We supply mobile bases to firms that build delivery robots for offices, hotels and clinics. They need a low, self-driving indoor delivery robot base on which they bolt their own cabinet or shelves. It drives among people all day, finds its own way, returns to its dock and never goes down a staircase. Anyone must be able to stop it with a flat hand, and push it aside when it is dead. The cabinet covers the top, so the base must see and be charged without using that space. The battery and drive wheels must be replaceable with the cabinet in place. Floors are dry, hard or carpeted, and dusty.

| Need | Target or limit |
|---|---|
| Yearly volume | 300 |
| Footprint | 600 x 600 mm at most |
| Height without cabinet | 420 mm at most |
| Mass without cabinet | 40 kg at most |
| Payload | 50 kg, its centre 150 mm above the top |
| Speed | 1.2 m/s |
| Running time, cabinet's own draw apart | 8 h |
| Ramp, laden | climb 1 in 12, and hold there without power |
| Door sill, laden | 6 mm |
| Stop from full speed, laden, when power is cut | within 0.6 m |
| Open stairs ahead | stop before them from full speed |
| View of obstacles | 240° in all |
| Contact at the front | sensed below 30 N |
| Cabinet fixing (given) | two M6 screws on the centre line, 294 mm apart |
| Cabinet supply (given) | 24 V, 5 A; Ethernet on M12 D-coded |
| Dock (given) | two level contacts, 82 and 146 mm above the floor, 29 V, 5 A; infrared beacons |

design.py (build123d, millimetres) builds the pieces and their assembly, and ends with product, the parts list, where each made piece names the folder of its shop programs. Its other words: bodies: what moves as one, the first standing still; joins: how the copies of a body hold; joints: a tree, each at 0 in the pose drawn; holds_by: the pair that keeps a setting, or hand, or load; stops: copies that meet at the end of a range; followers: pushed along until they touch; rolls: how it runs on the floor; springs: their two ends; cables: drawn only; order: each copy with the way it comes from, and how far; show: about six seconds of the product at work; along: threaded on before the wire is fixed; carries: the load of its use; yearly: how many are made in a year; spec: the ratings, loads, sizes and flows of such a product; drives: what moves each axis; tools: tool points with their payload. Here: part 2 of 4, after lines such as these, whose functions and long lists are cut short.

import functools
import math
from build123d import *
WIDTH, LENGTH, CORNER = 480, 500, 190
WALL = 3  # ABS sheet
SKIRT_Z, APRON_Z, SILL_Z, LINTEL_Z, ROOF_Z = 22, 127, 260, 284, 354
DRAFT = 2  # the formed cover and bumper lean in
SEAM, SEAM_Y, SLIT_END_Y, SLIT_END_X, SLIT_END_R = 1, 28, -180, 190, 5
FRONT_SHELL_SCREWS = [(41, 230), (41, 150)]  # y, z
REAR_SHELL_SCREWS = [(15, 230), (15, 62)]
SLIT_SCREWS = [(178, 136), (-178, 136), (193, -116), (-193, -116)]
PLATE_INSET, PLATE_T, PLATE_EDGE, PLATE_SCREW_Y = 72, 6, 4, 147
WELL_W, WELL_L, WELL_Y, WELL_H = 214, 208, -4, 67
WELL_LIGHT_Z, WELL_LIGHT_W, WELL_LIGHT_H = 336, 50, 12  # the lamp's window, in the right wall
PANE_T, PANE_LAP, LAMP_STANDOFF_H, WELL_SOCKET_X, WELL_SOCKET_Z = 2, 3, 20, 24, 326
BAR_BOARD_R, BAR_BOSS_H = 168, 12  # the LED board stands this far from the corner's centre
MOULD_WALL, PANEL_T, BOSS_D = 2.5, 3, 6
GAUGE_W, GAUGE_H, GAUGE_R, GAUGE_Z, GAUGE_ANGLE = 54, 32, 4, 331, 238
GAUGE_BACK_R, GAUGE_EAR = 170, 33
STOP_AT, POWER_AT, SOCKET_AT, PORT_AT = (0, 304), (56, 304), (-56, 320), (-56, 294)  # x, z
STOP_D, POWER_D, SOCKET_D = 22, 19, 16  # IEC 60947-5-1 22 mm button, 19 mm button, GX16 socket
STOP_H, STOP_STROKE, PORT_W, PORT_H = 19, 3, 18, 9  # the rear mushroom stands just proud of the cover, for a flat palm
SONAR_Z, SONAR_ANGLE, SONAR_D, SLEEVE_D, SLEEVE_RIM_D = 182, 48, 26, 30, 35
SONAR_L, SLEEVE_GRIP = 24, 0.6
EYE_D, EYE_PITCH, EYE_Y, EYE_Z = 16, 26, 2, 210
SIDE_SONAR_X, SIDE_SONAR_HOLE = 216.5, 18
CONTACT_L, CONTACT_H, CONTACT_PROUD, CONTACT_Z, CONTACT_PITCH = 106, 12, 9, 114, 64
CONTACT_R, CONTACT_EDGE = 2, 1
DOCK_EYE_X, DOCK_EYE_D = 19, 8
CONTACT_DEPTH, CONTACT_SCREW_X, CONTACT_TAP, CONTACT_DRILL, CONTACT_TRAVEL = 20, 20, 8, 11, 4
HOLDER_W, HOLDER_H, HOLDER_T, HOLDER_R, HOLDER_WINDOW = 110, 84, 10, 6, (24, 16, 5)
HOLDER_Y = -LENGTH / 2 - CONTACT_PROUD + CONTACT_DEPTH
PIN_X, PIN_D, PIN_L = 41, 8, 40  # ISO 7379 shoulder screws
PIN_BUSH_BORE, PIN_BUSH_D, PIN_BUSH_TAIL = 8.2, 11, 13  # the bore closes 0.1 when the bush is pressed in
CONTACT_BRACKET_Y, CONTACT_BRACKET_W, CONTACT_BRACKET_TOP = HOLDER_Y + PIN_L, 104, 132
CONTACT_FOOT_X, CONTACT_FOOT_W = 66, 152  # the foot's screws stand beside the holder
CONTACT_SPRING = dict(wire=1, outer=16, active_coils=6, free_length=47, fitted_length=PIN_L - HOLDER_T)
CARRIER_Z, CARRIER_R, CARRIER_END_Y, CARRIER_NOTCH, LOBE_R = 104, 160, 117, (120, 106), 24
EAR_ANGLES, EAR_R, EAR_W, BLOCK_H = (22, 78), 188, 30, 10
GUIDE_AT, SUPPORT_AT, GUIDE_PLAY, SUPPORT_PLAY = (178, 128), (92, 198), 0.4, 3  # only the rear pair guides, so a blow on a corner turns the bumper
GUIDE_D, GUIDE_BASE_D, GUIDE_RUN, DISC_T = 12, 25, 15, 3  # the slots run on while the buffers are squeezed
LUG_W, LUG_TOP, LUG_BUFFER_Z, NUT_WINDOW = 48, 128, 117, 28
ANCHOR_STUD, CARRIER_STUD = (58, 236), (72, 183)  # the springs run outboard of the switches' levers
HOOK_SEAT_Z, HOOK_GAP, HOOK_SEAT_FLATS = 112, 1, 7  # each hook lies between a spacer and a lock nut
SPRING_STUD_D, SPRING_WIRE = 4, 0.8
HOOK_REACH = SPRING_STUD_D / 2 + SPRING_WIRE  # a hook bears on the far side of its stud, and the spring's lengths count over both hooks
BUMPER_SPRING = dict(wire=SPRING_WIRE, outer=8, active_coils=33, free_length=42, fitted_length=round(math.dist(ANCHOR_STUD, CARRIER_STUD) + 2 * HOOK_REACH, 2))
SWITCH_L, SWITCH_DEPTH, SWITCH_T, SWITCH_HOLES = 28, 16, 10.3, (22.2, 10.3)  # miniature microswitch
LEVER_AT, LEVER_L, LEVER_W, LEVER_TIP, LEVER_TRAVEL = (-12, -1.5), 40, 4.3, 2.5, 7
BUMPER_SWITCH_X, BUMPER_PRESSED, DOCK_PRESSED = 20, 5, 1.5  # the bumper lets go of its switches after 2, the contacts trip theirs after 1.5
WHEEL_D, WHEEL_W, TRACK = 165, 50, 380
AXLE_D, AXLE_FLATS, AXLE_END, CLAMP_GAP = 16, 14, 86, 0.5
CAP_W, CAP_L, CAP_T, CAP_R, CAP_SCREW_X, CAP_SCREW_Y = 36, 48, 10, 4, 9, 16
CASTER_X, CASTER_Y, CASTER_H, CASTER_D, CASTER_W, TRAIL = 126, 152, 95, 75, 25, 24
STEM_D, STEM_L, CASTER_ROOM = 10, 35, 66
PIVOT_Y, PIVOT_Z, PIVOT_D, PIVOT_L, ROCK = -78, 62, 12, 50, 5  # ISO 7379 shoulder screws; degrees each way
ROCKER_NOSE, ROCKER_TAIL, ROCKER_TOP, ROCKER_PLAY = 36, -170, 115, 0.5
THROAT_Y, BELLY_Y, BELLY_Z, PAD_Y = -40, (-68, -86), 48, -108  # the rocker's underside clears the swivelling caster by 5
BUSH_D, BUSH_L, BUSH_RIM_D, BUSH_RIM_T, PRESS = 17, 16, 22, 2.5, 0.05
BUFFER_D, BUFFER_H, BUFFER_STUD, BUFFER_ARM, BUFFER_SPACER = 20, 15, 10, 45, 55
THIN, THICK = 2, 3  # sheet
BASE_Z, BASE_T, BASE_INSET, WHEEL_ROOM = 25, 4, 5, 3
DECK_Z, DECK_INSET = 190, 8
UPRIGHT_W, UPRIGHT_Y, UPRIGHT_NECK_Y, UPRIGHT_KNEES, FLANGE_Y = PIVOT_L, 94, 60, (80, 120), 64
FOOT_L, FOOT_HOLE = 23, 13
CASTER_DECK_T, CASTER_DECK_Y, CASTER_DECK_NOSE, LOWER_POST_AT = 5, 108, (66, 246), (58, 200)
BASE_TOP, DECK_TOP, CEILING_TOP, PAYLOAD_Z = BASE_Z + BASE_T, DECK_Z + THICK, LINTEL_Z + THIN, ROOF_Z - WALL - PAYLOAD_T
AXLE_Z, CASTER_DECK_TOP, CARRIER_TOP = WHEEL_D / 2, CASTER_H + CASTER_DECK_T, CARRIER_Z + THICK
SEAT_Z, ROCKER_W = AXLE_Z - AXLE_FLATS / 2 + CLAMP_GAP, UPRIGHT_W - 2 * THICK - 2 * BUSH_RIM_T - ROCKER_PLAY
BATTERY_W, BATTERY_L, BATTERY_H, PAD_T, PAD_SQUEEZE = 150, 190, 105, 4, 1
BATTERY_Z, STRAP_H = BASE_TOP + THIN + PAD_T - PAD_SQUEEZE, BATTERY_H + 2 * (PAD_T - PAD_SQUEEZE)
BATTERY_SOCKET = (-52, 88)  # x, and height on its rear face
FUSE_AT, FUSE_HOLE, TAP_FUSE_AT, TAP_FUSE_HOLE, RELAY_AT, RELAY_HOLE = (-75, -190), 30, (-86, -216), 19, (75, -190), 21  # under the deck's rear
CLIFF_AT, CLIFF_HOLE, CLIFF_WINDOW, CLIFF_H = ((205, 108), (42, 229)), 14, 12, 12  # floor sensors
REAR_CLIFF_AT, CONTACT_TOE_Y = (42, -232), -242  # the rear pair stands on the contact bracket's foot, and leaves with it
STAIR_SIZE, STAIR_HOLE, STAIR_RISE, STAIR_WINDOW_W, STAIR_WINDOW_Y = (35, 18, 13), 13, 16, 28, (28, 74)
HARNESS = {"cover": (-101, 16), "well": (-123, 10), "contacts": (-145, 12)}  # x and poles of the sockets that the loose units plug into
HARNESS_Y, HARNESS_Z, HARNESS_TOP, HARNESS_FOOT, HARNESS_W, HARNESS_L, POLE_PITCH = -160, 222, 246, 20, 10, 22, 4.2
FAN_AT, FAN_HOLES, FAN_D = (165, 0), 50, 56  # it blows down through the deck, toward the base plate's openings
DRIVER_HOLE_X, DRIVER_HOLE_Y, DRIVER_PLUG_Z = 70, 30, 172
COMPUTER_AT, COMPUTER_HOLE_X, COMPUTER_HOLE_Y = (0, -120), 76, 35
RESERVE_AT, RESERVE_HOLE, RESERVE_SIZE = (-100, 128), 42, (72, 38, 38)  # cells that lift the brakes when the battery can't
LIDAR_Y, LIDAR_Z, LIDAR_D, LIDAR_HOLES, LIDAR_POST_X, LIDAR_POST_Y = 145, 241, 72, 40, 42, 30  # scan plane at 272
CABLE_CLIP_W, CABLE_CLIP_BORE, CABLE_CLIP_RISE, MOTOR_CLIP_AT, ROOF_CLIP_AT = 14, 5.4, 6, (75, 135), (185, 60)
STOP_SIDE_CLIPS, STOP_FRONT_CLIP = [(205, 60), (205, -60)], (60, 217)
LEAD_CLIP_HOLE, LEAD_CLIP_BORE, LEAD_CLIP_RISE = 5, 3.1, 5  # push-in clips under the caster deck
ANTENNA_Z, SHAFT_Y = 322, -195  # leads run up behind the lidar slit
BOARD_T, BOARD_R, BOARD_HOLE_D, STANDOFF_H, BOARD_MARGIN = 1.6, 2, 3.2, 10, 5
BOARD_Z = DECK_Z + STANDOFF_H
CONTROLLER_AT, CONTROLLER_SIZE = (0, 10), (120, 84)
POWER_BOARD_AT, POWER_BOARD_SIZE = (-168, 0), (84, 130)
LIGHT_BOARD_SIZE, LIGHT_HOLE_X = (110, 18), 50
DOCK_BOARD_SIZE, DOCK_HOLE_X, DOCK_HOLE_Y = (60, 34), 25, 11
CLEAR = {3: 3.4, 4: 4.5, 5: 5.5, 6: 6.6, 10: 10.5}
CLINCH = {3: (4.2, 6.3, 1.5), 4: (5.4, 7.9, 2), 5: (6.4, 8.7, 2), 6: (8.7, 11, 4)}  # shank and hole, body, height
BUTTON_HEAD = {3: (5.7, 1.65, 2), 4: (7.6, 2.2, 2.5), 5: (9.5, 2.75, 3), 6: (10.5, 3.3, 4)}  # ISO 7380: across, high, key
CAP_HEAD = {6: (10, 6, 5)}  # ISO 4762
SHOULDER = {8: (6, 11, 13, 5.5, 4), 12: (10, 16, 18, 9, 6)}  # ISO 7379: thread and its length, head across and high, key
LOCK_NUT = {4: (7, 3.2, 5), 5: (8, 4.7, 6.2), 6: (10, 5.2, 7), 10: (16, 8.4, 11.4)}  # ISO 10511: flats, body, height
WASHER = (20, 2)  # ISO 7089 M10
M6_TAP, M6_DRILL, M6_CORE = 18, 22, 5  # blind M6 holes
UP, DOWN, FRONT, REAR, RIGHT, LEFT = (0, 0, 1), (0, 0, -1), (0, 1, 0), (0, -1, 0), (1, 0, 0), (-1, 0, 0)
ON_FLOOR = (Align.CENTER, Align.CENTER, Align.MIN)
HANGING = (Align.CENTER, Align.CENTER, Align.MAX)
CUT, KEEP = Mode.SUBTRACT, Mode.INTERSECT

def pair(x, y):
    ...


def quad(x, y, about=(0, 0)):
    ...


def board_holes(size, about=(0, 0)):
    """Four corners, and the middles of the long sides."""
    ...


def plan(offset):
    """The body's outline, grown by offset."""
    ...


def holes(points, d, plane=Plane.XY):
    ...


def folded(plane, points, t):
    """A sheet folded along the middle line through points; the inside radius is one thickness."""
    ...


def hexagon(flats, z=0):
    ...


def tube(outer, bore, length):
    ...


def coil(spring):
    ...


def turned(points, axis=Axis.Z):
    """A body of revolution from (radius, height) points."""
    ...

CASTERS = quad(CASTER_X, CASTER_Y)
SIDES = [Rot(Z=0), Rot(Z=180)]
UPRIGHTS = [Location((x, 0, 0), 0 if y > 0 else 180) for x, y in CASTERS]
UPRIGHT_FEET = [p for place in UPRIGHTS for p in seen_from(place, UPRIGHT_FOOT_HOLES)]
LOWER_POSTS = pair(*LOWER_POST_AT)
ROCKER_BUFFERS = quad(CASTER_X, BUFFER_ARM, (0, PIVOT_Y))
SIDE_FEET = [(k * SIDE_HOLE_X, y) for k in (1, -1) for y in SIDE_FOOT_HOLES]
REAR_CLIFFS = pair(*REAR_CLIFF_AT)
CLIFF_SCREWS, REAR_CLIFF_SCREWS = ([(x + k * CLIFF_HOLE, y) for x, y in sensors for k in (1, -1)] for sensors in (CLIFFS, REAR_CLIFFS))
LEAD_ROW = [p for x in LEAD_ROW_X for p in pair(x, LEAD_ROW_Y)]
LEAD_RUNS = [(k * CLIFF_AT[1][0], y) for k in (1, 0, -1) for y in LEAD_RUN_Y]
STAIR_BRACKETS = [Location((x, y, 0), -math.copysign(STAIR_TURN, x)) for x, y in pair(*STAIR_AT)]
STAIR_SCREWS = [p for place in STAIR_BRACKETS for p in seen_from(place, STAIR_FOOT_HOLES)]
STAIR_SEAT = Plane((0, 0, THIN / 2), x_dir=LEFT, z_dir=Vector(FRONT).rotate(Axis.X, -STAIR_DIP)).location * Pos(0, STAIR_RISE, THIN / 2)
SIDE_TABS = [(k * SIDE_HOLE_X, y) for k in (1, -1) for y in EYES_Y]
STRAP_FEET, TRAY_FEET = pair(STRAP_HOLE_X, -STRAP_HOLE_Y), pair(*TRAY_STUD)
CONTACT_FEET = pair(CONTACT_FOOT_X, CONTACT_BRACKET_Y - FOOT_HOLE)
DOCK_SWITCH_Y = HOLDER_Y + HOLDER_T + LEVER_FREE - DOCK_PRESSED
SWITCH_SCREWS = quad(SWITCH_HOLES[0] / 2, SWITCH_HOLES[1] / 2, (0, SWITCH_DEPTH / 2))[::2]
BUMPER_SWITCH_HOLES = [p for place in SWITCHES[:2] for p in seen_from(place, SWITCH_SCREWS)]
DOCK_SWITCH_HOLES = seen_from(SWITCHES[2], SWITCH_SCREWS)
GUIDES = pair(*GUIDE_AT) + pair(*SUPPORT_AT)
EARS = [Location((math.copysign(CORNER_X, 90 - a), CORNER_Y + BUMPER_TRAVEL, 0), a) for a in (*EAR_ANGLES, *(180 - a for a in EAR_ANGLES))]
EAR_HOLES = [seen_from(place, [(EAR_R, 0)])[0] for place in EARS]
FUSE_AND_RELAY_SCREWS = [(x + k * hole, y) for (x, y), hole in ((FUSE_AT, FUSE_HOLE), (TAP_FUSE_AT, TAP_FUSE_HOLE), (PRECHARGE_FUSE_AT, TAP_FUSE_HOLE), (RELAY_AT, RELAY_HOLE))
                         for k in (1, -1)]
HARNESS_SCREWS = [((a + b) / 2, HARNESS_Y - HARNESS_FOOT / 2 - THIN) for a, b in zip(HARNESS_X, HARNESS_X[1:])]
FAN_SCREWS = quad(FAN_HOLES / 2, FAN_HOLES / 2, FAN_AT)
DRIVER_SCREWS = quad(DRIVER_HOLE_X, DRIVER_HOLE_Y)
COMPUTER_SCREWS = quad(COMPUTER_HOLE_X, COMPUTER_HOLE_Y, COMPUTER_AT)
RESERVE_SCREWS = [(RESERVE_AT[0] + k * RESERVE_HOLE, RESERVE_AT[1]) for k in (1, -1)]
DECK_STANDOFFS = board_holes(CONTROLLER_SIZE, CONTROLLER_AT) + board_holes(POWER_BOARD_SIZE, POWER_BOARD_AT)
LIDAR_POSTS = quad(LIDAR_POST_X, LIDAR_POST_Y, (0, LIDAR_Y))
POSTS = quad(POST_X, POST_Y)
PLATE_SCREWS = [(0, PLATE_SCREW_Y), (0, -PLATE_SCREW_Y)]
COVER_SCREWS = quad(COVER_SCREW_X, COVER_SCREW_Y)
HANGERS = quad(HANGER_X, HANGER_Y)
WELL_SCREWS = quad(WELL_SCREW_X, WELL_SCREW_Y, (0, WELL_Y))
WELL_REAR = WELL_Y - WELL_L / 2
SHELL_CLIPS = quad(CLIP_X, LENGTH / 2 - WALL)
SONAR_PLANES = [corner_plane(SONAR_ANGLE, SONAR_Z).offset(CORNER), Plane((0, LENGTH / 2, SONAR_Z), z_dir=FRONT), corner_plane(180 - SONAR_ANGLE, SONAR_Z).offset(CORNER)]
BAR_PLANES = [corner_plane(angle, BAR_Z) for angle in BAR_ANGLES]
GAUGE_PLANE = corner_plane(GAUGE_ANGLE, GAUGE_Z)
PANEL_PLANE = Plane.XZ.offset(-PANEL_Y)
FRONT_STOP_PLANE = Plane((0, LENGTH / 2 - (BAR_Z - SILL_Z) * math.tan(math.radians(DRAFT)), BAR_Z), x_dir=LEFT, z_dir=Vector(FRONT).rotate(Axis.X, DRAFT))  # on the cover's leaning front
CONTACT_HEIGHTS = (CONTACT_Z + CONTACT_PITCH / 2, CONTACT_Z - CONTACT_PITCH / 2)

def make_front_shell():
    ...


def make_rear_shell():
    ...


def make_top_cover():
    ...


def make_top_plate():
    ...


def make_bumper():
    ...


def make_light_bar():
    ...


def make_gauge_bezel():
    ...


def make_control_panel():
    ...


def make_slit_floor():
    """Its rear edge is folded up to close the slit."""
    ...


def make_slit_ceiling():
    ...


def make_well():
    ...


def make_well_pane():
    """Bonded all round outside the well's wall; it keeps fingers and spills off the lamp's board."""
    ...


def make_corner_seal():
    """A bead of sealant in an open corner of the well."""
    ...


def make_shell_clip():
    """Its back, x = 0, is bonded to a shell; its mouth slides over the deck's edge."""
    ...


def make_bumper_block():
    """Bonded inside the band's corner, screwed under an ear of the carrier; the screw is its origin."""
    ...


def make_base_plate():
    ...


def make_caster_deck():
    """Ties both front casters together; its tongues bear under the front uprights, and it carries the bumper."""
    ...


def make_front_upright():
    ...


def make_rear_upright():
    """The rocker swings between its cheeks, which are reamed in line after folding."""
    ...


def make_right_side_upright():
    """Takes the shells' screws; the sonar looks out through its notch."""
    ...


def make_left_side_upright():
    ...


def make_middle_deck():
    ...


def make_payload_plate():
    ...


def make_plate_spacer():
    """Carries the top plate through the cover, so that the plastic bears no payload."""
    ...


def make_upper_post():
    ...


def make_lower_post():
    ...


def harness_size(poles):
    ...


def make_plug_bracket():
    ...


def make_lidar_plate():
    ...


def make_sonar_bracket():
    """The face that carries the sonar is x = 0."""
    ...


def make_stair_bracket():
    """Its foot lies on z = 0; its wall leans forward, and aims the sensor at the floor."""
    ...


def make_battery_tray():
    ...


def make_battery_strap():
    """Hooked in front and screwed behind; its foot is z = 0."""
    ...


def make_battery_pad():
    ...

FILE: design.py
# ---------------------------------------------------------------- suspension

def rocker_side():
    """The rocker's outline about its pivot: the axle's seat in front, the caster's pad behind."""
    corners = [(ROCKER_NOSE, ROCKER_TOP, 3), (ROCKER_TAIL, ROCKER_TOP, 3), (ROCKER_TAIL, CASTER_H, 3), (PAD_Y, CASTER_H, 9),
               (BELLY_Y[1], BELLY_Z, 12), (BELLY_Y[0], BELLY_Z, 12), (THROAT_Y, SEAT_Z, 9), (ROCKER_NOSE, SEAT_Z, 3)]
    with BuildSketch() as sketch:
        Polygon(*[(y - PIVOT_Y, z - PIVOT_Z) for y, z, radius in corners], align=None)
        for y, z, radius in corners:
            fillet(sketch.vertices().sort_by_distance((y - PIVOT_Y, z - PIVOT_Z, 0))[0], radius)
    return sketch.sketch


def make_rocker():
    """The middle of its pivot is the origin; the channel's floor rests on the axle's upper flat."""
    seat = Plane((0, -PIVOT_Y, SEAT_Z - PIVOT_Z), x_dir=RIGHT, z_dir=DOWN)
    with BuildPart() as part:
        extrude(Plane.YZ * rocker_side(), ROCKER_W / 2, both=True)
        extrude(holes([(0, 0)], BUSH_D, Plane.YZ), ROCKER_W, both=True, mode=CUT)
        chamfer(part.edges().filter_by(GeomType.CIRCLE).filter_by(lambda edge: edge.is_closed), 0.5)
        with Locations(seat):
            Box(ROCKER_W, AXLE_D + 0.1, AXLE_FLATS - CLAMP_GAP, align=HANGING, mode=CUT)
            with Locations(*quad(CAP_SCREW_X, CAP_SCREW_Y)):
                CounterBoreHole(M6_CORE / 2, 3, M6_TAP, M6_DRILL)
        extrude(holes([(0, -CASTER_Y - PIVOT_Y)], CLEAR[STEM_D]), ROCKER_TOP, mode=CUT)
    return part.part


def make_axle_cap():
    """Clamps the axle's lower flat, its screws at 5 N m; the gap to the rocker stays open."""
    with BuildPart() as part:
        with BuildSketch():
            RectangleRounded(CAP_W, CAP_L, CAP_R)
            add(holes(quad(CAP_SCREW_X, CAP_SCREW_Y), CLEAR[6]), mode=CUT)
        extrude(amount=CAP_T)
    return part.part


# ---------------------------------------------------------------- bumper mechanism

def make_bumper_carrier():
    """Its slots end the way forward; its two lugs meet the rubber buffers on the way back."""
    slots, bend_y, lug = [(x, y + GUIDE_RUN / 2) for x, y in GUIDES], CARRIER_END_Y + 3 * THICK, CARRIER_END_Y + THICK / 2
    with BuildPart() as part:
        with BuildSketch():
            add(plan(CARRIER_R - CORNER))
            split(bisect_by=Plane((0, CARRIER_END_Y, 0), z_dir=FRONT))
            with Locations((0, CARRIER_END_Y)):
                RectangleRounded(*CARRIER_NOTCH, 12, mode=CUT)
            with Locations(*slots):
                Circle(LOBE_R)
            for place in EARS:
                with Locations(place * Pos(EAR_R - 21, 0)):
                    RectangleRounded(56, EAR_W, 8)
            with Locations(*pair(CASTER_X, CARRIER_END_Y)):
                Rectangle(LUG_W + 2 * THICK, 2 * (bend_y - CARRIER_END_Y), mode=CUT)
            with Locations(*slots[:2]):
                SlotCenterToCenter(GUIDE_RUN - 2 * GUIDE_PLAY, GUIDE_D + 2 * GUIDE_PLAY, rotation=90, mode=CUT)
            with Locations(*slots[2:]):
                SlotCenterToCenter(GUIDE_RUN, GUIDE_D + 2 * SUPPORT_PLAY, rotation=90, mode=CUT)
            with Locations(*pair(CASTER_X, CASTER_Y + GUIDE_RUN / 2)):  # round the casters' nuts
                SlotCenterToCenter(GUIDE_RUN, NUT_WINDOW, rotation=90, mode=CUT)
            add(holes(EAR_HOLES, CLINCH[4][0]), mode=CUT)
            add(holes(pair(*CARRIER_STUD), SPRING_STUD_D), mode=CUT)
        extrude(amount=THICK)
        for x in (CASTER_X, -CASTER_X):
            extrude(folded(Plane.YZ.offset(x), [(bend_y, THICK / 2), (lug, THICK / 2), (lug, LUG_TOP - CARRIER_Z)], THICK), LUG_W / 2, both=True)
    return part.part


def make_guide_post():
    """The carrier slides on its shoulder, z = 0."""
    bore, base, spigot = CLEAR[5] / 2, GUIDE_BASE_D / 2, GUIDE_D / 2
    low, high = CASTER_DECK_TOP - CARRIER_Z, THICK + GUIDE_PLAY
    return turned([(bore, low), (base, low), (base, 0), (spigot, 0), (spigot, high - 0.3), (spigot - 0.3, high), (bore, high)])


def make_guide_disc():
    return tube(GUIDE_BASE_D, CLEAR[5], DISC_T)


def make_bumper_spring():
    """A tension spring; at each end the wire crosses the coil and forms a hook."""
    outer, length = BUMPER_SPRING["outer"], BUMPER_SPRING["fitted_length"]
    mean, hook = outer - SPRING_WIRE, outer - SPRING_WIRE / 2
    crossing = hook + SPRING_WIRE / 4
    with BuildPart() as part:
        add(Pos(Z=hook) * tube(outer, outer - 2 * SPRING_WIRE, length - 2 * hook))
        with Locations((0, 0, crossing), (0, 0, length - crossing)):
            Cylinder(SPRING_WIRE / 2, mean, rotation=(90, 0, 0))
        with Locations((0, 0, outer / 2), (0, 0, length - outer / 2)):
            Torus(mean / 2, SPRING_WIRE / 2, rotation=(90, 0, 0))
    return part.part


# ---------------------------------------------------------------- charge contacts

def make_charge_bar():
    """Its back is z = 0."""
    with BuildPart() as part:
        with BuildSketch():
            RectangleRounded(CONTACT_L, CONTACT_H, CONTACT_R)
        extrude(amount=CONTACT_DEPTH)
        chamfer(part.edges().group_by(Axis.Z)[-1], CONTACT_EDGE)
        with Locations(Plane((0, 0, 0), x_dir=RIGHT, z_dir=DOWN)):
            with Locations(*pair(CONTACT_SCREW_X, 0)):  # M4
                CounterBoreHole(3.3 / 2, 2, CONTACT_TAP, CONTACT_DRILL)
    return part.part


def make_contact_holder():
    """The face that carries the bars is z = 0."""
    with BuildPart() as part:
        with BuildSketch():
            RectangleRounded(HOLDER_W, HOLDER_H, HOLDER_R)
            RectangleRounded(*HOLDER_WINDOW, mode=CUT)  # for the docking board's plug
            add(holes(pair(PIN_X, 0), PIN_BUSH_D), mode=CUT)
            add(holes(quad(CONTACT_SCREW_X, CONTACT_PITCH / 2), CLEAR[4]), mode=CUT)
            add(holes(quad(DOCK_HOLE_X, DOCK_HOLE_Y), 3), mode=CUT)
        extrude(amount=-HOLDER_T)
    return part.part


def make_contact_bush():
    """Guides the holder; its tail bears on the holder's back, and ends the retreat against the bracket."""
    bore, seat, tail, length = PIN_BUSH_BORE / 2, (PIN_BUSH_D + 2 * PRESS) / 2, PIN_BUSH_TAIL / 2, PIN_L - CONTACT_TRAVEL
    return turned([(bore + 0.3, 0), (seat - 0.3, 0), (seat, 0.3), (seat, HOLDER_T), (tail, HOLDER_T), (tail, length), (bore, length), (bore, 0.3)])


def make_contact_spring():
    return coil(CONTACT_SPRING)


def make_contact_bracket():
    """A C of sheet that opens to the rear."""
    web, foot, shelf = CONTACT_BRACKET_Y + THICK / 2, BASE_TOP + THICK / 2, CONTACT_BRACKET_TOP - THICK / 2
    toe = CONTACT_BRACKET_Y - FOOT_L
    with BuildPart() as part:
        extrude(folded(Plane.YZ, [(toe, foot), (web, foot), (web, shelf), (DOCK_SWITCH_Y - 3, shelf)], THICK), CONTACT_BRACKET_W / 2, both=True)
        with BuildSketch(Plane.XY.offset(BASE_TOP)):
            with Locations((0, CONTACT_TOE_Y)):
                RectangleRounded(CONTACT_FOOT_W, CONTACT_BRACKET_Y - 1.5 * THICK - CONTACT_TOE_Y, 4, align=(Align.CENTER, Align.MIN))
            add(holes(CONTACT_FEET, CLEAR[5]), mode=CUT)
            add(holes(REAR_CLIFFS, CLIFF_WINDOW), mode=CUT)
            add(holes(REAR_CLIFF_SCREWS, CLINCH[4][0]), mode=CUT)
        extrude(amount=THICK)
        extrude(holes(DOCK_SWITCH_HOLES, 3, Plane.XY.offset(CONTACT_BRACKET_TOP)), -THICK, mode=CUT)
        with BuildSketch(Plane.XZ.offset(-CONTACT_BRACKET_Y)):
            add(holes(pair(PIN_X, CONTACT_Z), 6.2))
            with Locations((0, CONTACT_Z - 18)):  # the leads pass here
                RectangleRounded(56, 46, 8)
        extrude(amount=-THICK, mode=CUT)
    return part.part


# ---------------------------------------------------------------- boards

def bare_board(size, screws):
    with BuildPart() as part:
        with BuildSketch():
            RectangleRounded(*size, BOARD_R)
            add(holes(screws, BOARD_HOLE_D), mode=CUT)
        extrude(amount=BOARD_T)
    return part.part


def make_controller_board():
    return bare_board(CONTROLLER_SIZE, board_holes(CONTROLLER_SIZE))


def make_power_board():
    return bare_board(POWER_BOARD_SIZE, board_holes(POWER_BOARD_SIZE))


def make_light_board():
    return bare_board(LIGHT_BOARD_SIZE, pair(LIGHT_HOLE_X, 0))


def make_docking_board():
    return bare_board(DOCK_BOARD_SIZE, quad(DOCK_HOLE_X, DOCK_HOLE_Y))


# ---------------------------------------------------------------- bought running gear

def make_hub_motor_stator():
    """Axle, wound stator and brake; x points out of the robot, and the leads leave through the axle."""
    axle, collar = AXLE_D / 2, CASTER_X + ROCKER_W / 2 - TRACK / 2
    with BuildPart() as part:
        add(turned([(5, -AXLE_END), (axle - 0.5, -AXLE_END), (axle, 0.5 - AXLE_END), (axle, collar), (12, collar), (12, -13), (20, -13), (20, -3), (38, -3), (38, -13),
                    (59, -13), (59, 13), (38, 13), (38, 3), (20, 3), (20, 13), (8.5, 13), (8.5, 22), (0, 22), (0, -20), (5, -20)], Axis.X))
        with Locations((collar, 0, AXLE_FLATS / 2 + 2), (collar, 0, -AXLE_FLATS / 2 - 2)):
            Box(AXLE_END, AXLE_D, 4, align=(Align.MAX, Align.CENTER, Align.CENTER), mode=CUT)
    return part.part


def make_hub_motor_rotor():
    """Magnet ring between two bearing covers."""
    side = WHEEL_W / 2
    with BuildPart() as part:
        add(turned([(12.05, -side), (26, -side), (32, 4 - side), (60, 4 - side), (62, 2 - side), (70, 2 - side), (70, side - 2), (62, side - 2), (60, side - 4), (32, side - 4), (26, side), (0, side),
                    (0, 22.5), (8.55, 22.5), (8.55, 13.1), (22, 13.1), (26, 17), (59.6, 17), (59.6, -17), (26, -17), (22, -13.1), (12.05, -13.1)], Axis.X))
        with BuildSketch(Plane.YZ.offset(side - 2), Plane.YZ.offset(2 - side)):  # the covers' screws
            with PolarLocations(66, 6):
                Circle(2.5)
        extrude(amount=1.5, both=True)
    return part.part


def make_hub_motor_tyre():
    with BuildPart() as part:
        with BuildSketch() as section:
            with Locations((0, 70)):
                Rectangle(WHEEL_W - 4, WHEEL_D / 2 - 70, align=(Align.CENTER, Align.MIN))
            fillet(section.vertices().group_by(Axis.Y)[-1], 9)
            with Locations(*pair(7, WHEEL_D / 2)):
                Rectangle(2, 4, mode=CUT)
        revolve(axis=Axis.X)
    return part.part


def make_caster_stem():
    with BuildPart() as part:
        add(turned([(0, 77), (9, 77), (9, 79.9), (6, 79.9), (6, 86), (22, 86), (22, 90), (STEM_D / 2, 90), (STEM_D / 2, CASTER_H + STEM_L - 1), (STEM_D / 2 - 1, CASTER_H + STEM_L), (0, CASTER_H + STEM_L)]))
        extrude(hexagon(24, CASTER_H), -5)
    return part.part


def make_caster_fork():
    axle = (-TRAIL, CASTER_D / 2)
    with BuildPart() as part:
        add(turned([(6.05, 80), (24, 80), (24, 84), (22, 86), (6.05, 86)]))
        with BuildSketch(Plane.YZ.offset(CASTER_W / 2 + 0.5), Plane.YZ.offset(-CASTER_W / 2 - 3)):
            Polygon((17, 82), (-18, 82), (-TRAIL - 10, axle[1] + 2), (-TRAIL + 8, axle[1] - 6), align=None)
            add(holes([axle], 20))
        extrude(amount=2.5)
        extrude(holes([axle], 8, Plane.YZ), CASTER_W / 2 + 5, both=True)
    return part.part


def make_caster_wheel():
    with BuildPart() as part:
        Cylinder(CASTER_D / 2, CASTER_W, rotation=(0, 90, 0))
        fillet(part.edges().filter_by(GeomType.CIRCLE), 6)
        Cylinder(4.05, CASTER_W, rotation=(0, 90, 0), mode=CUT)
    return part.part


def make_pivot_bush():
    """Its flange lies on z = 0."""
    bore, seat, rim, end = PIVOT_D / 2 + 0.01, (BUSH_D + PRESS) / 2, BUSH_RIM_D / 2, BUSH_RIM_T - BUSH_L
    return turned([(bore + 0.4, end), (seat - 0.4, end), (seat, end + 0.4), (seat, 0), (rim, 0), (rim, BUSH_RIM_T), (bore + 0.4, BUSH_RIM_T), (bore, BUSH_RIM_T - 0.4), (bore, end + 0.4)])


def make_buffer():
    """Rubber on a steel plate, which is z = 0, with a stud."""
    return turned([(0, -BUFFER_STUD), (3, -BUFFER_STUD), (3, 0), (BUFFER_D / 2, 0), (BUFFER_D / 2, BUFFER_H), (0, BUFFER_H)])


# ---------------------------------------------------------------- bought electrics

def flanged_case(size, ears, screws):
    """A case on z = 0 with a 3 mm foot plate."""
    with BuildPart() as part:
        with BuildSketch():
            RectangleRounded(*size[:2], 3)
        extrude(amount=size[2])
        with BuildSketch():
            RectangleRounded(*ears, 3)
            add(holes(screws, CLEAR[4]), mode=CUT)
        extrude(amount=3)
    return part.part


def make_battery():
    with BuildPart() as part:
        Box(BATTERY_W, BATTERY_L, BATTERY_H, align=ON_FLOOR)
        fillet(part.edges(), 4)
        with Locations((BATTERY_SOCKET[0], -BATTERY_L / 2, BATTERY_SOCKET[1])):  # keyed socket
            Box(26, 12, 18)
        with BuildSketch(Plane.YZ.offset(-BATTERY_SOCKET[0])):  # pull handle
            with Locations((-BATTERY_L / 2, 70)):
                RectangleRounded(40, 60, 8)
                RectangleRounded(32, 52, 4, mode=CUT)
        extrude(amount=6, both=True)
    return part.part


def make_motor_driver():
    with BuildPart() as part:
        add(flanged_case((128, 97, 31), (150, 97), DRIVER_SCREWS))
        with Locations((0, 0, DECK_Z - DRIVER_PLUG_Z)):  # motor and encoder sockets at the ends, supply behind, CAN and the stop loop in front
            Box(140, 44, 12)
            with Locations((-41, -50, 0), (-3, 50, 0), (41, 50, 0)):
                Box(22, 12, 12)
    return part.part


def make_computer():
    with BuildPart() as part:
        add(flanged_case((140, 110, 44), (164, 90), quad(COMPUTER_HOLE_X, COMPUTER_HOLE_Y)))
        with Locations((0, 0, 44)):  # cooling fins
            with GridLocations(8, 0, 16, 1):
                Box(4, 110, 6, align=HANGING, mode=CUT)
        with Locations(*[(x, 0, 20) for x in (-58, -36, -10, 24, 58)]):  # sockets in front and behind
            Box(14, 116, 10)
    return part.part


def make_reserve_battery():
    return flanged_case(RESERVE_SIZE, (2 * RESERVE_HOLE + 12, 30), pair(RESERVE_HOLE, 0))


def make_lidar_base():
    with BuildPart() as part:
        add(turned([(0, 0), (LIDAR_D / 2, 0), (LIDAR_D / 2, 19), (LIDAR_D / 2 - 1, 20), (10, 20), (10, 26), (0, 26)]))
        extrude(holes(quad(LIDAR_HOLES / 2, LIDAR_HOLES / 2), 3), 6, mode=CUT)
        with Locations((0, -LIDAR_D / 2, 7)):
            Box(12, 8, 8)
    return part.part


def make_lidar_head():
    rim = LIDAR_D / 2 - 1
    with BuildPart() as part:
        add(turned([(10.05, 20.5), (rim, 20.5), (rim - 1, 38), (rim - 4, 41), (0, 41), (0, 26), (10.05, 26)]))
        extrude(holes(pair(10, 31), 11, Plane.XZ.offset(6 - rim)), -8, mode=CUT)  # sender and receiver
    return part.part


def make_fuse_holder():
    with BuildPart() as part:
        add(flanged_case((50, 24, 16), (72, 24), pair(FUSE_HOLE, 0)))
        extrude(holes(pair(17, 0), 12), 24)
        Box(14, 12, 22, align=ON_FLOOR)
    return part.part


def make_tap_fuse():
    return flanged_case((28, 16, 22), (48, 16), pair(TAP_FUSE_HOLE, 0))


def make_cliff_sensor():
    """It looks down through z = 0; the bus comes in and goes on by two sockets on top."""
    with BuildPart() as part:
        add(flanged_case((18, 16, CLIFF_H - 2), (2 * CLIFF_HOLE + 10, 16), pair(CLIFF_HOLE, 0)))
        with Locations((0, 4), (0, -4)):
            Box(12, 6, CLIFF_H, align=ON_FLOOR)
        extrude(holes(pair(2.5, 0), 3.5), 1, mode=CUT)
    return part.part


def make_stair_sensor():
    """Its back is z = 0; the bus comes in and goes on by two sockets on top."""
    width, height, depth = STAIR_SIZE
    with BuildPart() as part:
        with BuildSketch():
            RectangleRounded(width, height, 3)
        extrude(amount=depth)
        extrude(holes(pair(5.5, 0), 9, Plane.XY.offset(depth)), -1, mode=CUT)  # sender and receiver
        extrude(holes(pair(STAIR_HOLE, 0), 3), 6, mode=CUT)
        with Locations(*[(x, height / 2, depth / 2) for x in (7, -7)]):
            Box(12, 4, 6)
    return part.part


def make_harness_socket(poles):
    """Its flange lies on z = 0."""
    width, height = harness_size(poles)
    with BuildPart() as part:
        Box(width, height, HARNESS_L, align=HANGING)
        Box(width + 4, height + 3, 2, align=ON_FLOOR)
        with Locations((0, 0, 2)), GridLocations(POLE_PITCH, POLE_PITCH, 2, poles // 2):
            Box(3.2, 3.2, 10, align=HANGING, mode=CUT)
        add(barbs(width, THIN))
    return part.part


def make_drive_relay():
    with BuildPart() as part:
        add(flanged_case((30, 30, 26), (54, 16), pair(RELAY_HOLE, 0)))
        with Locations((0, 0, 26)):  # keyed socket
            Box(24, 24, 6, align=ON_FLOOR)
    return part.part


def make_fan():
    with BuildPart() as part:
        with BuildSketch():
            RectangleRounded(60, 60, 4)
            Circle(FAN_D / 2, mode=CUT)
            Circle(13)
            with PolarLocations(20, 7):
                Rectangle(20, 2, rotation=25)
            add(holes(quad(FAN_HOLES / 2, FAN_HOLES / 2), CLEAR[4]), mode=CUT)
        extrude(amount=10)
    return part.part


def make_front_sonar():
    face = SONAR_D / 2
    return turned([(0, 1), (face - 2, 1), (face - 1, 1.5), (face, 1.5), (face, 4 - SONAR_L), (4, 4 - SONAR_L), (4, -SONAR_L), (0, -SONAR_L)])


def make_sonar_sleeve():
    bore, seat, rim = (SONAR_D - SLEEVE_GRIP) / 2, SLEEVE_D / 2, SLEEVE_RIM_D / 2
    return turned([(bore, 1.5), (rim - 1, 1.5), (rim, 0), (seat, 0), (seat, -12), (bore, -12)])


def make_side_sonar():
    """Its back is x = 0."""
    with BuildPart() as part:
        Box(14, 45, 20, align=(Align.MIN, Align.CENTER, Align.CENTER))
        extrude(holes(pair(EYE_PITCH / 2, 0), EYE_D, Plane.YZ), WIDTH / 2 - WALL - SEAM - SIDE_SONAR_X)
        extrude(holes(pair(SIDE_SONAR_HOLE, 0), 3, Plane.YZ), 6, mode=CUT)
        with Locations((7, 0, 10)):
            Box(6, 12, 6)
    return part.part


def make_docking_lens():
    return turned([(0, 1), (DOCK_EYE_D / 2, 0.8), (DOCK_EYE_D / 2 + 0.5, 0), (DOCK_EYE_D / 2, 0), (DOCK_EYE_D / 2, -WALL), (0, -WALL)])


def make_microswitch():
    """Its face is y = 0, and its lever stands off toward -y."""
    with BuildPart() as part:
        Box(SWITCH_L, SWITCH_DEPTH, SWITCH_T, align=(Align.CENTER, Align.MIN, Align.CENTER))
        extrude(holes(SWITCH_SCREWS, 3.2), SWITCH_T, both=True, mode=CUT)
        with Locations(LEVER_AT):  # the lever's bearing
            Box(4, 4, SWITCH_T)
            Box(4, 4, LEVER_W + 0.2, mode=CUT)
            Cylinder(0.6, SWITCH_T)
        with Locations((SWITCH_L / 2, 6), (SWITCH_L / 2, 12)):  # terminals
            Box(6, 0.8, 4.8, align=(Align.MIN, Align.CENTER, Align.CENTER))
    return part.part


def make_switch_lever():
    with BuildPart() as part:
        with BuildSketch():
            Rectangle(LEVER_L, 0.6, align=(Align.MIN, Align.CENTER))
            Circle(1.3)
            Circle(0.65, mode=CUT)
            add(holes([(LEVER_L, 0)], 2 * LEVER_TIP) & Rectangle(4 * LEVER_L, 2 * LEVER_TIP, align=(Align.CENTER, Align.MAX), mode=Mode.PRIVATE))
        extrude(amount=LEVER_W / 2, both=True)
    return part.part


def make_stop_button_body():
    """The panel's face is z = 0."""
    seat = STOP_D / 2
    collar = STOP_H - 12 - STOP_STROKE
    return turned([(0, -38), (seat - 2, -38), (seat - 2, -16), (seat, -16), (seat, 0), (seat + 2, 0), (seat + 2, collar), (6.05, collar), (6.05, -5 - STOP_STROKE), (0, -5 - STOP_STROKE)])


def make_stop_button_cap():
    neck = STOP_H - 12
    return turned([(0, -5), (6, -5), (6, neck), (14, neck), (15, neck + 1), (15, neck + 8), (12, neck + 10.5), (6, STOP_H), (0, STOP_H)])


def make_push_button(d):
    seat = d / 2
    return turned([(0, -32), (seat - 2, -32), (seat - 2, -16), (seat, -16), (seat, 0), (seat + 1.5, 0), (seat + 1, 2), (seat - 2, 2), (seat - 2, 1), (seat - 3, 1), (seat - 3, 2), (0, 2)])


def make_round_socket(d, poles, live):
    """A live socket has shrouded sleeves; a dead one has pins."""
    seat = d / 2
    with BuildPart() as part:
        add(turned([(0, -16), (seat - 3, -16), (seat - 3, -11), (seat, -11), (seat, 0), (seat + 1.5, 0), (seat + 1.5, 2), (seat, 2), (seat, 4), (seat - 1.5, 4), (seat - 1.5, -6), (0, -6)]))
        if live:
            extrude(holes([(0, 0)], d - 6, Plane.XY.offset(-6)), 9)
        with BuildSketch(Plane.XY.offset(-6)):
            with PolarLocations(d / 6, poles):
                Circle(0.9)
        extrude(amount=9 if live else 7, mode=CUT if live else Mode.ADD)
        with Locations((0, seat - 1.5, -1)):  # key
            Box(2, 2, 10)
    return part.part


def barbs(width, panel):
    """Two sprung barbs, which catch behind a panel."""
    with BuildPart() as part:
        with BuildSketch(Plane.XZ):
            for side in (width / 2, -width / 2):
                Polygon((side, -panel), (side + math.copysign(0.7, side), -panel), (side, -panel - 6), align=None)
        extrude(amount=2, both=True)
    return part.part


def make_usb_port():
    with BuildPart() as part:
        Box(PORT_W, PORT_H, 24, align=HANGING)
        with BuildSketch():
            RectangleRounded(PORT_W + 4, PORT_H + 3, 3)
        extrude(amount=1.5)
        Box(12.5, 5.1, 18, mode=CUT)  # USB type A
        add(barbs(PORT_W, PANEL_T))
    return part.part


def make_battery_gauge():
    with BuildPart() as part:
        Box(GAUGE_W - 6, GAUGE_H - 6, 14, align=ON_FLOOR)
        with BuildSketch():
            RectangleRounded(2 * GAUGE_EAR + 10, GAUGE_H - 6, 2)
            add(holes(pair(GAUGE_EAR, 0), 3.2), mode=CUT)
        extrude(amount=-BOARD_T)
    return part.part


def make_antenna():
    with BuildPart() as part:
        Box(46, 14, 1, align=ON_FLOOR)
    return part.part


def make_cable_clip():
    """Sticks on z = 0; the cable runs along y."""
    with BuildPart() as part:
        Box(CABLE_CLIP_W, CABLE_CLIP_W, CABLE_CLIP_RISE - CABLE_CLIP_BORE / 2 - 1, align=ON_FLOOR)
        with BuildSketch(Plane.XZ):
            with Locations((0, CABLE_CLIP_RISE)):
                Circle(CABLE_CLIP_BORE / 2 + 1.5)
                Circle(CABLE_CLIP_BORE / 2, mode=CUT)
                Rectangle(1, CABLE_CLIP_BORE, align=(Align.CENTER, Align.MIN), mode=CUT)
        extrude(amount=4, both=True)
    return part.part

def make_lead_clip():
    """Its collar bears on z = 0 and its split barb catches behind the deck; the cable runs along y."""
    stem, behind = LEAD_CLIP_HOLE / 2, -CASTER_DECK_T
    with BuildPart() as part:
        add(turned([(0, behind - 2.5), (stem - 0.7, behind - 2.5), (stem + 0.5, behind), (stem, behind), (stem, 0), (4, 0), (4, 2.5), (0, 2.5)]))
        with Locations((0, 0, -1)):
            Box(1.4, 2 * LEAD_CLIP_HOLE, 2 * CASTER_DECK_T, align=HANGING, mode=CUT)
        with BuildSketch(Plane.XZ):
            with Locations((0, LEAD_CLIP_RISE)):
                Circle(LEAD_CLIP_BORE / 2 + 1.2)
                Circle(LEAD_CLIP_BORE / 2, mode=CUT)
                Rectangle(1, LEAD_CLIP_BORE, align=(Align.CENTER, Align.MIN), mode=CUT)
        extrude(amount=2.5, both=True)
    return part.part


def make_grommet(hole, sheet, lip):
    seat = hole / 2
    return turned([(seat - lip, -lip), (seat + lip, -lip), (seat + lip, 0), (seat, 0), (seat, sheet), (seat + lip, sheet), (seat + lip, sheet + lip), (seat - lip, sheet + lip)])


# ---------------------------------------------------------------- bought fasteners

def make_button_screw(d, length):
    across, high, key = BUTTON_HEAD[d]
    with BuildPart() as part:
        with BuildSketch(Plane.XZ):
            with BuildLine():
                Polyline((0.4 * d, high), (0, high), (0, -length), (0.4 * d, -length), (d / 2, 0.12 * d - length), (d / 2, 0), (across / 2, 0), (across / 2, 0.15 * high))
                RadiusArc((across / 2, 0.15 * high), (0.4 * d, high), -0.6 * across)
            make_face()
        revolve()
        extrude(hexagon(key, high), -0.6 * high, mode=CUT)
    return part.part


def make_cap_screw(d, length):
    across, high, key = CAP_HEAD[d]
    with BuildPart() as part:
        add(turned([(0, -length), (0.4 * d, -length), (d / 2, 0.1 * d - length), (d / 2, 0), (across / 2, 0), (across / 2, 0.9 * high), (0.45 * across, high), (0, high)]))
        extrude(hexagon(key, high), -0.55 * high, mode=CUT)
    return part.part


def make_tapping_screw():
    with BuildPart() as part:
        add(turned([(0, -9.5), (0.3, -9.5), (1.45, -7.2), (1.45, 0), (2.75, 0), (2.75, 1.4), (1.8, 2.4), (0, 2.4)]))
        with Locations((0, 0, 2.4)):
            Box(3, 0.7, 2.4, mode=CUT)
            Box(0.7, 3, 2.4, mode=CUT)
    return part.part


def make_shoulder_screw(d, length):
    thread_d, thread_l, across, high, key = SHOULDER[d]
    shoulder, tip = d / 2 - 0.015, -length - thread_l
    with BuildPart() as part:
        add(turned([(0, tip), (thread_d / 2, tip), (thread_d / 2, -length), (shoulder, -length), (shoulder, 0), (across / 2, 0), (across / 2, high), (0, high)]))
        extrude(hexagon(key, high), -0.55 * high, mode=CUT)
    return part.part


def make_nut(d, flats, height):
    with BuildPart() as part:
        extrude(hexagon(flats), height)
        Hole(d / 2)
    return part.part


def make_lock_nut(d):
    flats, body, height = LOCK_NUT[d]
    with BuildPart() as part:
        extrude(hexagon(flats), body)
        Cylinder(flats / 2 - 0.3, height, align=ON_FLOOR)
        Hole(d / 2)
    return part.part


def make_clinch_nut(d):
    shank, body, height = CLINCH[d]
    return turned([(d / 2, -0.9), (shank / 2, -0.9), (shank / 2, 0), (body / 2, 0), (body / 2, height), (d / 2, height)])


def make_standoff(length):
    return tube(CLINCH[3][0], 3, length)


def make_stud(d, length):
    return turned([(0, 0), (d / 2, 0), (d / 2, length - 0.12 * d), (0.4 * d, length), (0, length)])


def make_pivot_washer():
    return tube(WASHER[0], CLEAR[10], WASHER[1])


def make_hex_spacer(length, stub=0, d=5, depth=12):
    with BuildPart() as part:
        extrude(hexagon(LOCK_NUT[d][0]), length)
        Cylinder(d / 2, depth, align=ON_FLOOR, mode=CUT)
        with Locations((0, 0, length)):
            if stub:
                Cylinder(d / 2, stub, align=ON_FLOOR)
            else:
                Cylinder(d / 2, depth, align=HANGING, mode=CUT)
    return part.part


# ---------------------------------------------------------------- where the copies stand

def spots(points, z, way=UP):
    """Places at height z whose own z axis points the given way."""
    return [Plane((*p, z), x_dir=RIGHT, z_dir=way).location for p in points]


def on(places, inner):
    """The same inner places on each of several pieces."""
    return [place * one for place in places for one in inner]


def flank(points, x, out=1):
    """Places at (y, z) points on both sides of the robot, facing out (1) or in (-1)."""
    return [Plane((k * x, *p), z_dir=(k * out, 0, 0)).location for k in (1, -1) for p in points]


def lever_angle(pressed):
    return math.degrees(math.asin((LEVER_TRAVEL - pressed) / LEVER_L))


AXLES = on(SIDES, [Pos(TRACK / 2, 0, AXLE_Z)])
SEATS = on(SIDES, spots([(CASTER_X, 0)], SEAT_Z, DOWN))
PIVOT = [(PIVOT_Y, PIVOT_Z)]
BUSHES = flank(PIVOT, CASTER_X + ROCKER_W / 2) + flank(PIVOT, CASTER_X - ROCKER_W / 2, -1)
INNER_CHEEK = CASTER_X - UPRIGHT_W / 2
BUFFERS = spots(ROCKER_BUFFERS, DECK_Z - BUFFER_SPACER, DOWN) + [Plane((x, UPRIGHT_Y, LUG_BUFFER_Z), z_dir=FRONT).location for x in (CASTER_X, -CASTER_X)]
SONARS = [plane.location for plane in SONAR_PLANES]
BARS = [plane.location for plane in BAR_PLANES]
PANEL = PANEL_PLANE.location
STOPS = {"stop button": PANEL * Pos(*STOP_AT), "front stop button": FRONT_STOP_PLANE.location}
HOLDER = Plane((0, HOLDER_Y, CONTACT_Z), x_dir=RIGHT, z_dir=REAR).location
WELL_WALL = Plane((0, WELL_REAR + THIN, 0), x_dir=LEFT, z_dir=FRONT).location
WELL_LAMP = Plane((WELL_W / 2, 0, WELL_LIGHT_Z), x_dir=REAR, z_dir=LEFT).location
WELL_LIGHT = WELL_LAMP * Pos(Z=THIN - LAMP_STANDOFF_H - BOARD_T)
OUTLET, DATA_SOCKET = on([WELL_WALL], spots(pair(WELL_SOCKET_X, WELL_SOCKET_Z), 0))
HARNESS_SOCKETS = {name: Plane((x, HARNESS_Y, HARNESS_Z), x_dir=RIGHT, z_dir=REAR).location for name, (x, poles) in HARNESS.items()}
SIDE_SONARS = [Location((k * SIDE_SONAR_X, EYE_Y, EYE_Z), 90 - 90 * k) for k in (1, -1)]
SONAR_BRACKETS = [place * Pos(Z=DECK_TOP - EYE_Z) for place in SIDE_SONARS]
PRESSED = (BUMPER_PRESSED, BUMPER_PRESSED, DOCK_PRESSED)
SPRING_HOOKS = [(Vector(*a, HOOK_SEAT_Z + HOOK_GAP / 2), Vector(*b, HOOK_SEAT_Z + HOOK_GAP / 2)) for a, b in zip(pair(*ANCHOR_STUD), pair(*CARRIER_STUD))]
SPRING_ENDS = [(a - (b - a).normalized() * HOOK_REACH, b + (b - a).normalized() * HOOK_REACH) for a, b in SPRING_HOOKS]
ANCHOR_HOOKS, CARRIER_HOOKS = ([Plane((ends[k].X, ends[k].Y, 0), x_dir=(ends[1] - ends[0]).cross(Vector(UP)), z_dir=UP).location for ends in SPRING_HOOKS] for k in (0, 1))
STAIR_FEET = [Pos(Z=CEILING_TOP) * place for place in STAIR_BRACKETS]
STAIR_SENSORS = on(STAIR_FEET, [STAIR_SEAT])
LEAD_CLIPS = on(spots(LEAD_ROW, CASTER_H, DOWN), [Rot(Z=90)]) + spots(LEAD_RUNS, CASTER_H, DOWN)
ANTENNA_X = WIDTH / 2 - WALL - (ANTENNA_Z - SILL_Z) * math.tan(math.radians(DRAFT))
LIGHT_PLUG = (0, 2 - LIGHT_BOARD_SIZE[1] / 2, BOARD_T + 2.4)
MOTOR_CLIPS = [Plane((x, y, MOTOR_CLIP_AT[1]), x_dir=FRONT, z_dir=(-x, 0, 0)).location for x, y in quad(INNER_CHEEK, MOTOR_CLIP_AT[0])]
ROOF_CLIPS = spots(quad(*ROOF_CLIP_AT) + STOP_SIDE_CLIPS, ROOF_Z - WALL, DOWN) + on(spots([STOP_FRONT_CLIP], ROOF_Z - WALL, DOWN), [Rot(Z=90)])
SHELL_SCREWS = REAR_SHELL_SCREWS + FRONT_SHELL_SCREWS
STRAP_Z = BASE_TOP + THIN

# Fasteners, by what they hold
FASTENERS = {
    "Foot stud": {"base": spots(UPRIGHT_FEET + SIDE_FEET + TRAY_FEET, BASE_Z)},
    "Foot nut": {"uprights": spots(UPRIGHT_FEET, BASE_TOP + THICK), "sides": spots(SIDE_FEET, BASE_TOP + THIN), "tray": spots(TRAY_FEET, BASE_TOP + THIN)},
    "Post stud": {"base": spots(LOWER_POSTS, BASE_Z), "uprights": spots(POSTS, DECK_Z - THICK), "deck": spots(ROCKER_BUFFERS, DECK_TOP, DOWN)},
    "Frame screw": {
        "strap": spots(STRAP_FEET, STRAP_Z + THIN),
        "contacts": spots(CONTACT_FEET, BASE_TOP + THICK),
        "spacers": spots(SLIT_SCREWS + LIDAR_POSTS, DECK_Z, DOWN),
        "lidar plate": spots(LIDAR_POSTS, LIDAR_Z),
        "ceiling": spots(HANGERS, LINTEL_Z, DOWN)},
    "Frame nut": {"base": spots(STRAP_FEET + CONTACT_FEET, BASE_Z, DOWN), "guides": spots(GUIDES, CASTER_H, DOWN)},
    "Post screw": {
        "tongues": spots(POSTS[:2], CASTER_H, DOWN),
        "lower posts": spots(LOWER_POSTS, CASTER_DECK_TOP),
        "post heads": spots(POSTS, ROOF_Z)},
    "Pivot screw": {"rockers": flank(PIVOT, INNER_CHEEK + UPRIGHT_W)},
    "Pivot washer": {"rockers": flank(PIVOT, INNER_CHEEK, -1)},
    "Pivot nut": {"rockers": flank(PIVOT, INNER_CHEEK - WASHER[1], -1)},
    "Caster nut": {"casters": spots(CASTERS[:2], CASTER_DECK_TOP) + spots(CASTERS[2:], ROCKER_TOP)},
    "Panel screw": {
        "floor sensors": spots(CLIFF_SCREWS, BASE_TOP + 3),
        "rear floor sensors": spots(REAR_CLIFF_SCREWS, BASE_TOP + THICK + 3),
        "stair brackets": spots(STAIR_SCREWS, LINTEL_Z, DOWN),
        "side tabs": spots(SIDE_TABS, DECK_TOP + THIN),
        "fuses and relay": spots(FUSE_AND_RELAY_SCREWS, DECK_Z - 3, DOWN),
        "driver": spots(DRIVER_SCREWS, DECK_Z - 3, DOWN),
        "computer": spots(COMPUTER_SCREWS, DECK_TOP + 3),
        "reserve battery": spots(RESERVE_SCREWS, DECK_TOP + 3),
        "plug bracket": spots(HARNESS_SCREWS, DECK_TOP + THIN),
        "shells": flank(SHELL_SCREWS[1::2], WIDTH / 2),
        "well": spots(WELL_SCREWS, LINTEL_Z, DOWN),
        "cover": spots(COVER_SCREWS, ROOF_Z)},
    "Block screw": {
        "fan": spots(FAN_SCREWS, DECK_TOP + 10),
        "bars": on([HOLDER], spots(quad(CONTACT_SCREW_X, CONTACT_PITCH / 2), -HOLDER_T, DOWN)),
        "bumper": spots(EAR_HOLES, CARRIER_Z - BLOCK_H, DOWN)},
    "Panel nut": {
        "base": spots(CLIFF_SCREWS, BASE_Z, DOWN),
        "contact bracket": spots(REAR_CLIFF_SCREWS, BASE_TOP, DOWN),
        "stair brackets": spots(STAIR_SCREWS, CEILING_TOP + THIN),
        "side tabs": spots(SIDE_TABS, DECK_Z - THIN, DOWN),
        "side webs": flank(SHELL_SCREWS, WIDTH / 2 - WALL - THIN, -1),
        "deck": spots(DRIVER_SCREWS + FUSE_AND_RELAY_SCREWS, DECK_TOP) + spots(COMPUTER_SCREWS + RESERVE_SCREWS + FAN_SCREWS + HARNESS_SCREWS, DECK_Z, DOWN),
        "carrier": spots(EAR_HOLES, CARRIER_TOP),
        "well": spots(WELL_SCREWS, CEILING_TOP + THIN)},
    "Plate nut": {
        "top plate": spots(PLATE_SCREWS, PAYLOAD_Z, DOWN),
        "tongues": spots(POSTS[:2], CASTER_DECK_TOP + THICK),
        "buffers": on(BUFFERS[4:], spots([(0, 0)], -THICK, DOWN))},
    "Board screw": {
        "deck": spots(DECK_STANDOFFS, BOARD_Z + BOARD_T),
        "well": on([WELL_LIGHT], spots(pair(LIGHT_HOLE_X, 0), 0, DOWN)),
        "stair sensors": on(STAIR_SENSORS, spots(pair(STAIR_HOLE, 0), -THIN, DOWN)),
        "side sonars": on(SIDE_SONARS, [Plane((-THIN, y, 0), z_dir=LEFT).location for y in (SIDE_SONAR_HOLE, -SIDE_SONAR_HOLE)])},
    "Sensor screw": {
        "lidar": spots(quad(LIDAR_HOLES / 2, LIDAR_HOLES / 2, (0, LIDAR_Y)), LIDAR_Z - THICK, DOWN),
        "docking board": on([HOLDER], spots(quad(DOCK_HOLE_X, DOCK_HOLE_Y), BOARD_T))},
    "Tapping screw": {
        "light bars": on(BARS, spots(pair(LIGHT_HOLE_X, 0), BAR_BOARD_R - BOARD_T, DOWN)),
        "gauge": on([GAUGE_PLANE.location], spots(pair(GAUGE_EAR, 0), GAUGE_BACK_R - BOARD_T, DOWN))},
    "Standoff": {"deck": spots(DECK_STANDOFFS, DECK_Z)},
    "Lamp standoff": {"well": on([WELL_LAMP], spots(pair(LIGHT_HOLE_X, 0), THIN, DOWN))},
    "Spring stud": {"anchor": spots(pair(*ANCHOR_STUD), CASTER_H), "carrier": spots(pair(*CARRIER_STUD), CARRIER_Z)},
    "Anchor spacer": {"anchor": on(ANCHOR_HOOKS, [Pos(Z=CASTER_DECK_TOP)])},
    "Carrier spacer": {"carrier": on(CARRIER_HOOKS, [Pos(Z=CARRIER_TOP)])},
    "Stud nut": {"anchor": on(ANCHOR_HOOKS, [Pos(Z=HOOK_SEAT_Z + HOOK_GAP)]), "carrier": on(CARRIER_HOOKS, [Pos(Z=HOOK_SEAT_Z + HOOK_GAP)])},
    "Switch screw": {"bumper": spots(BUMPER_SWITCH_HOLES, CASTER_DECK_TOP + SWITCH_T), "dock": spots(DOCK_SWITCH_HOLES, CONTACT_BRACKET_TOP + SWITCH_T)},
    "Clamp screw": {"axles": on(SEATS, spots(quad(CAP_SCREW_X, CAP_SCREW_Y), CLAMP_GAP + CAP_T)), "top plate": spots(PLATE_SCREWS, ROOF_Z + PLATE_T)},
    "Guide screw": {"guides": spots(GUIDES, CARRIER_TOP + GUIDE_PLAY + DISC_T)},
    "Shell screw": {"shells": flank(SHELL_SCREWS[::2], WIDTH / 2)},
    "Slit screw": {"floor": spots(SLIT_SCREWS, SILL_Z)},
}


def fasteners(name, piece):
    return [place * piece for places in FASTENERS[name].values() for place in places]


if __name__ == "__main__":
    assembly = Compound(children=[
        Pos(Z=BASE_Z) * make_base_plate(),  # Base plate-1
        Location() * make_front_shell(),  # Front shell-1
        Location() * make_rear_shell(),  # Rear shell-1
        Location() * make_top_cover(),  # Top cover-1
        Pos(Z=ROOF_Z) * make_top_plate(),  # Top plate-1
        Location() * make_bumper(),  # Bumper-1
        *[place * make_light_bar() for place in BARS],  # Light bar
        GAUGE_PLANE.location * make_gauge_bezel(),  # Gauge bezel-1
        Location() * make_control_panel(),  # Control panel-1
        Pos(Z=SILL_Z - THIN) * make_slit_floor(),  # Slit floor-1
        Pos(Z=LINTEL_Z) * make_slit_ceiling(),  # Slit ceiling-1
        Pos(0, WELL_Y, CEILING_TOP) * make_well(),  # Well-1
        WELL_LAMP * Pos(Z=-PANE_T) * make_well_pane(),  # Well pane-1
        *[Location((*at, CEILING_TOP), 90 * k) * make_corner_seal() for k, at in enumerate(quad(WELL_W / 2, WELL_L / 2, (0, WELL_Y)))],  # Corner seal
        *[Plane((x, y, DECK_Z + THICK / 2), x_dir=(0, -y, 0), z_dir=RIGHT).location * make_shell_clip() for x, y in SHELL_CLIPS],  # Shell clip
        *[place * Pos(EAR_R, 0, CARRIER_Z) * make_bumper_block() for place in EARS],  # Bumper block
        *[place * make_front_upright() for place in UPRIGHTS[:2]],  # Front upright
        *[place * make_rear_upright() for place in UPRIGHTS[2:]],  # Rear upright
        Pos(Z=CASTER_H) * make_caster_deck(),  # Caster deck-1
        *[place * make_lower_post() for place in spots(LOWER_POSTS, BASE_TOP)],  # Lower post
        Location() * make_right_side_upright(),  # Right side upright-1
        Location() * make_left_side_upright(),  # Left side upright-1
        Pos(Z=DECK_Z) * make_middle_deck(),  # Middle deck-1
        *[place * make_upper_post() for place in spots(POSTS, DECK_TOP)],  # Upper post
        Pos(Z=PAYLOAD_Z) * make_payload_plate(),  # Payload plate-1
        *[place * make_plate_spacer() for place in spots(POSTS + PLATE_SCREWS, ROOF_Z - WALL)],  # Plate spacer
        Pos(0, LIDAR_Y, LIDAR_Z - THICK) * make_lidar_plate(),  # Lidar plate-1
        *[place * make_sonar_bracket() for place in SONAR_BRACKETS],  # Sonar bracket
        *[place * make_stair_bracket() for place in STAIR_FEET],  # Stair bracket
        Location() * make_plug_bracket(),  # Plug bracket-1
        Pos(Z=BASE_TOP) * make_battery_tray(),  # Battery tray-1
        Pos(Z=STRAP_Z) * make_battery_strap(),  # Battery strap-1
        *[Pos(Z=z) * make_battery_pad() for z in (STRAP_Z, BATTERY_Z + BATTERY_H - PAD_SQUEEZE)],  # Battery pad
        *[place * make_rocker() for place in spots(pair(CASTER_X, PIVOT_Y), PIVOT_Z)],  # Rocker
        *[place * Pos(Z=CLAMP_GAP) * make_axle_cap() for place in SEATS],  # Axle cap
        Pos(Z=CARRIER_Z) * make_bumper_carrier(),  # Bumper carrier-1
        *[place * make_guide_post() for place in spots(GUIDES, CARRIER_Z)],  # Guide post
        *[place * make_guide_disc() for place in spots(GUIDES, CARRIER_TOP + GUIDE_PLAY)],  # Guide disc
        *[Plane(a, x_dir=(b - a).cross(Vector(UP)), z_dir=b - a).location * make_bumper_spring() for a, b in SPRING_ENDS],  # Bumper spring
        *[HOLDER * Pos(0, z - CONTACT_Z) * make_charge_bar() for z in CONTACT_HEIGHTS],  # Charge bar
        HOLDER * make_contact_holder(),  # Contact holder-1
        *[HOLDER * place * make_contact_bush() for place in spots(pair(PIN_X, 0), 0, DOWN)],  # Contact bush
        *[HOLDER * place * make_contact_spring() for place in spots(pair(PIN_X, 0), -PIN_L)],  # Contact spring
        Location() * make_contact_bracket(),  # Contact bracket-1
        Pos(*CONTROLLER_AT, BOARD_Z) * make_controller_board(),  # Controller board-1
        Pos(*POWER_BOARD_AT, BOARD_Z) * make_power_board(),  # Power board-1
        *[place * make_light_board() for place in on(BARS, [Pos(Z=BAR_BOARD_R - BOARD_T)]) + [WELL_LIGHT]],  # Light board
        HOLDER * make_docking_board(),  # Docking board-1
        *[place * make_hub_motor_stator() for place in AXLES],  # Hub motor stator
        *[place * make_hub_motor_rotor() for place in AXLES],  # Hub motor rotor
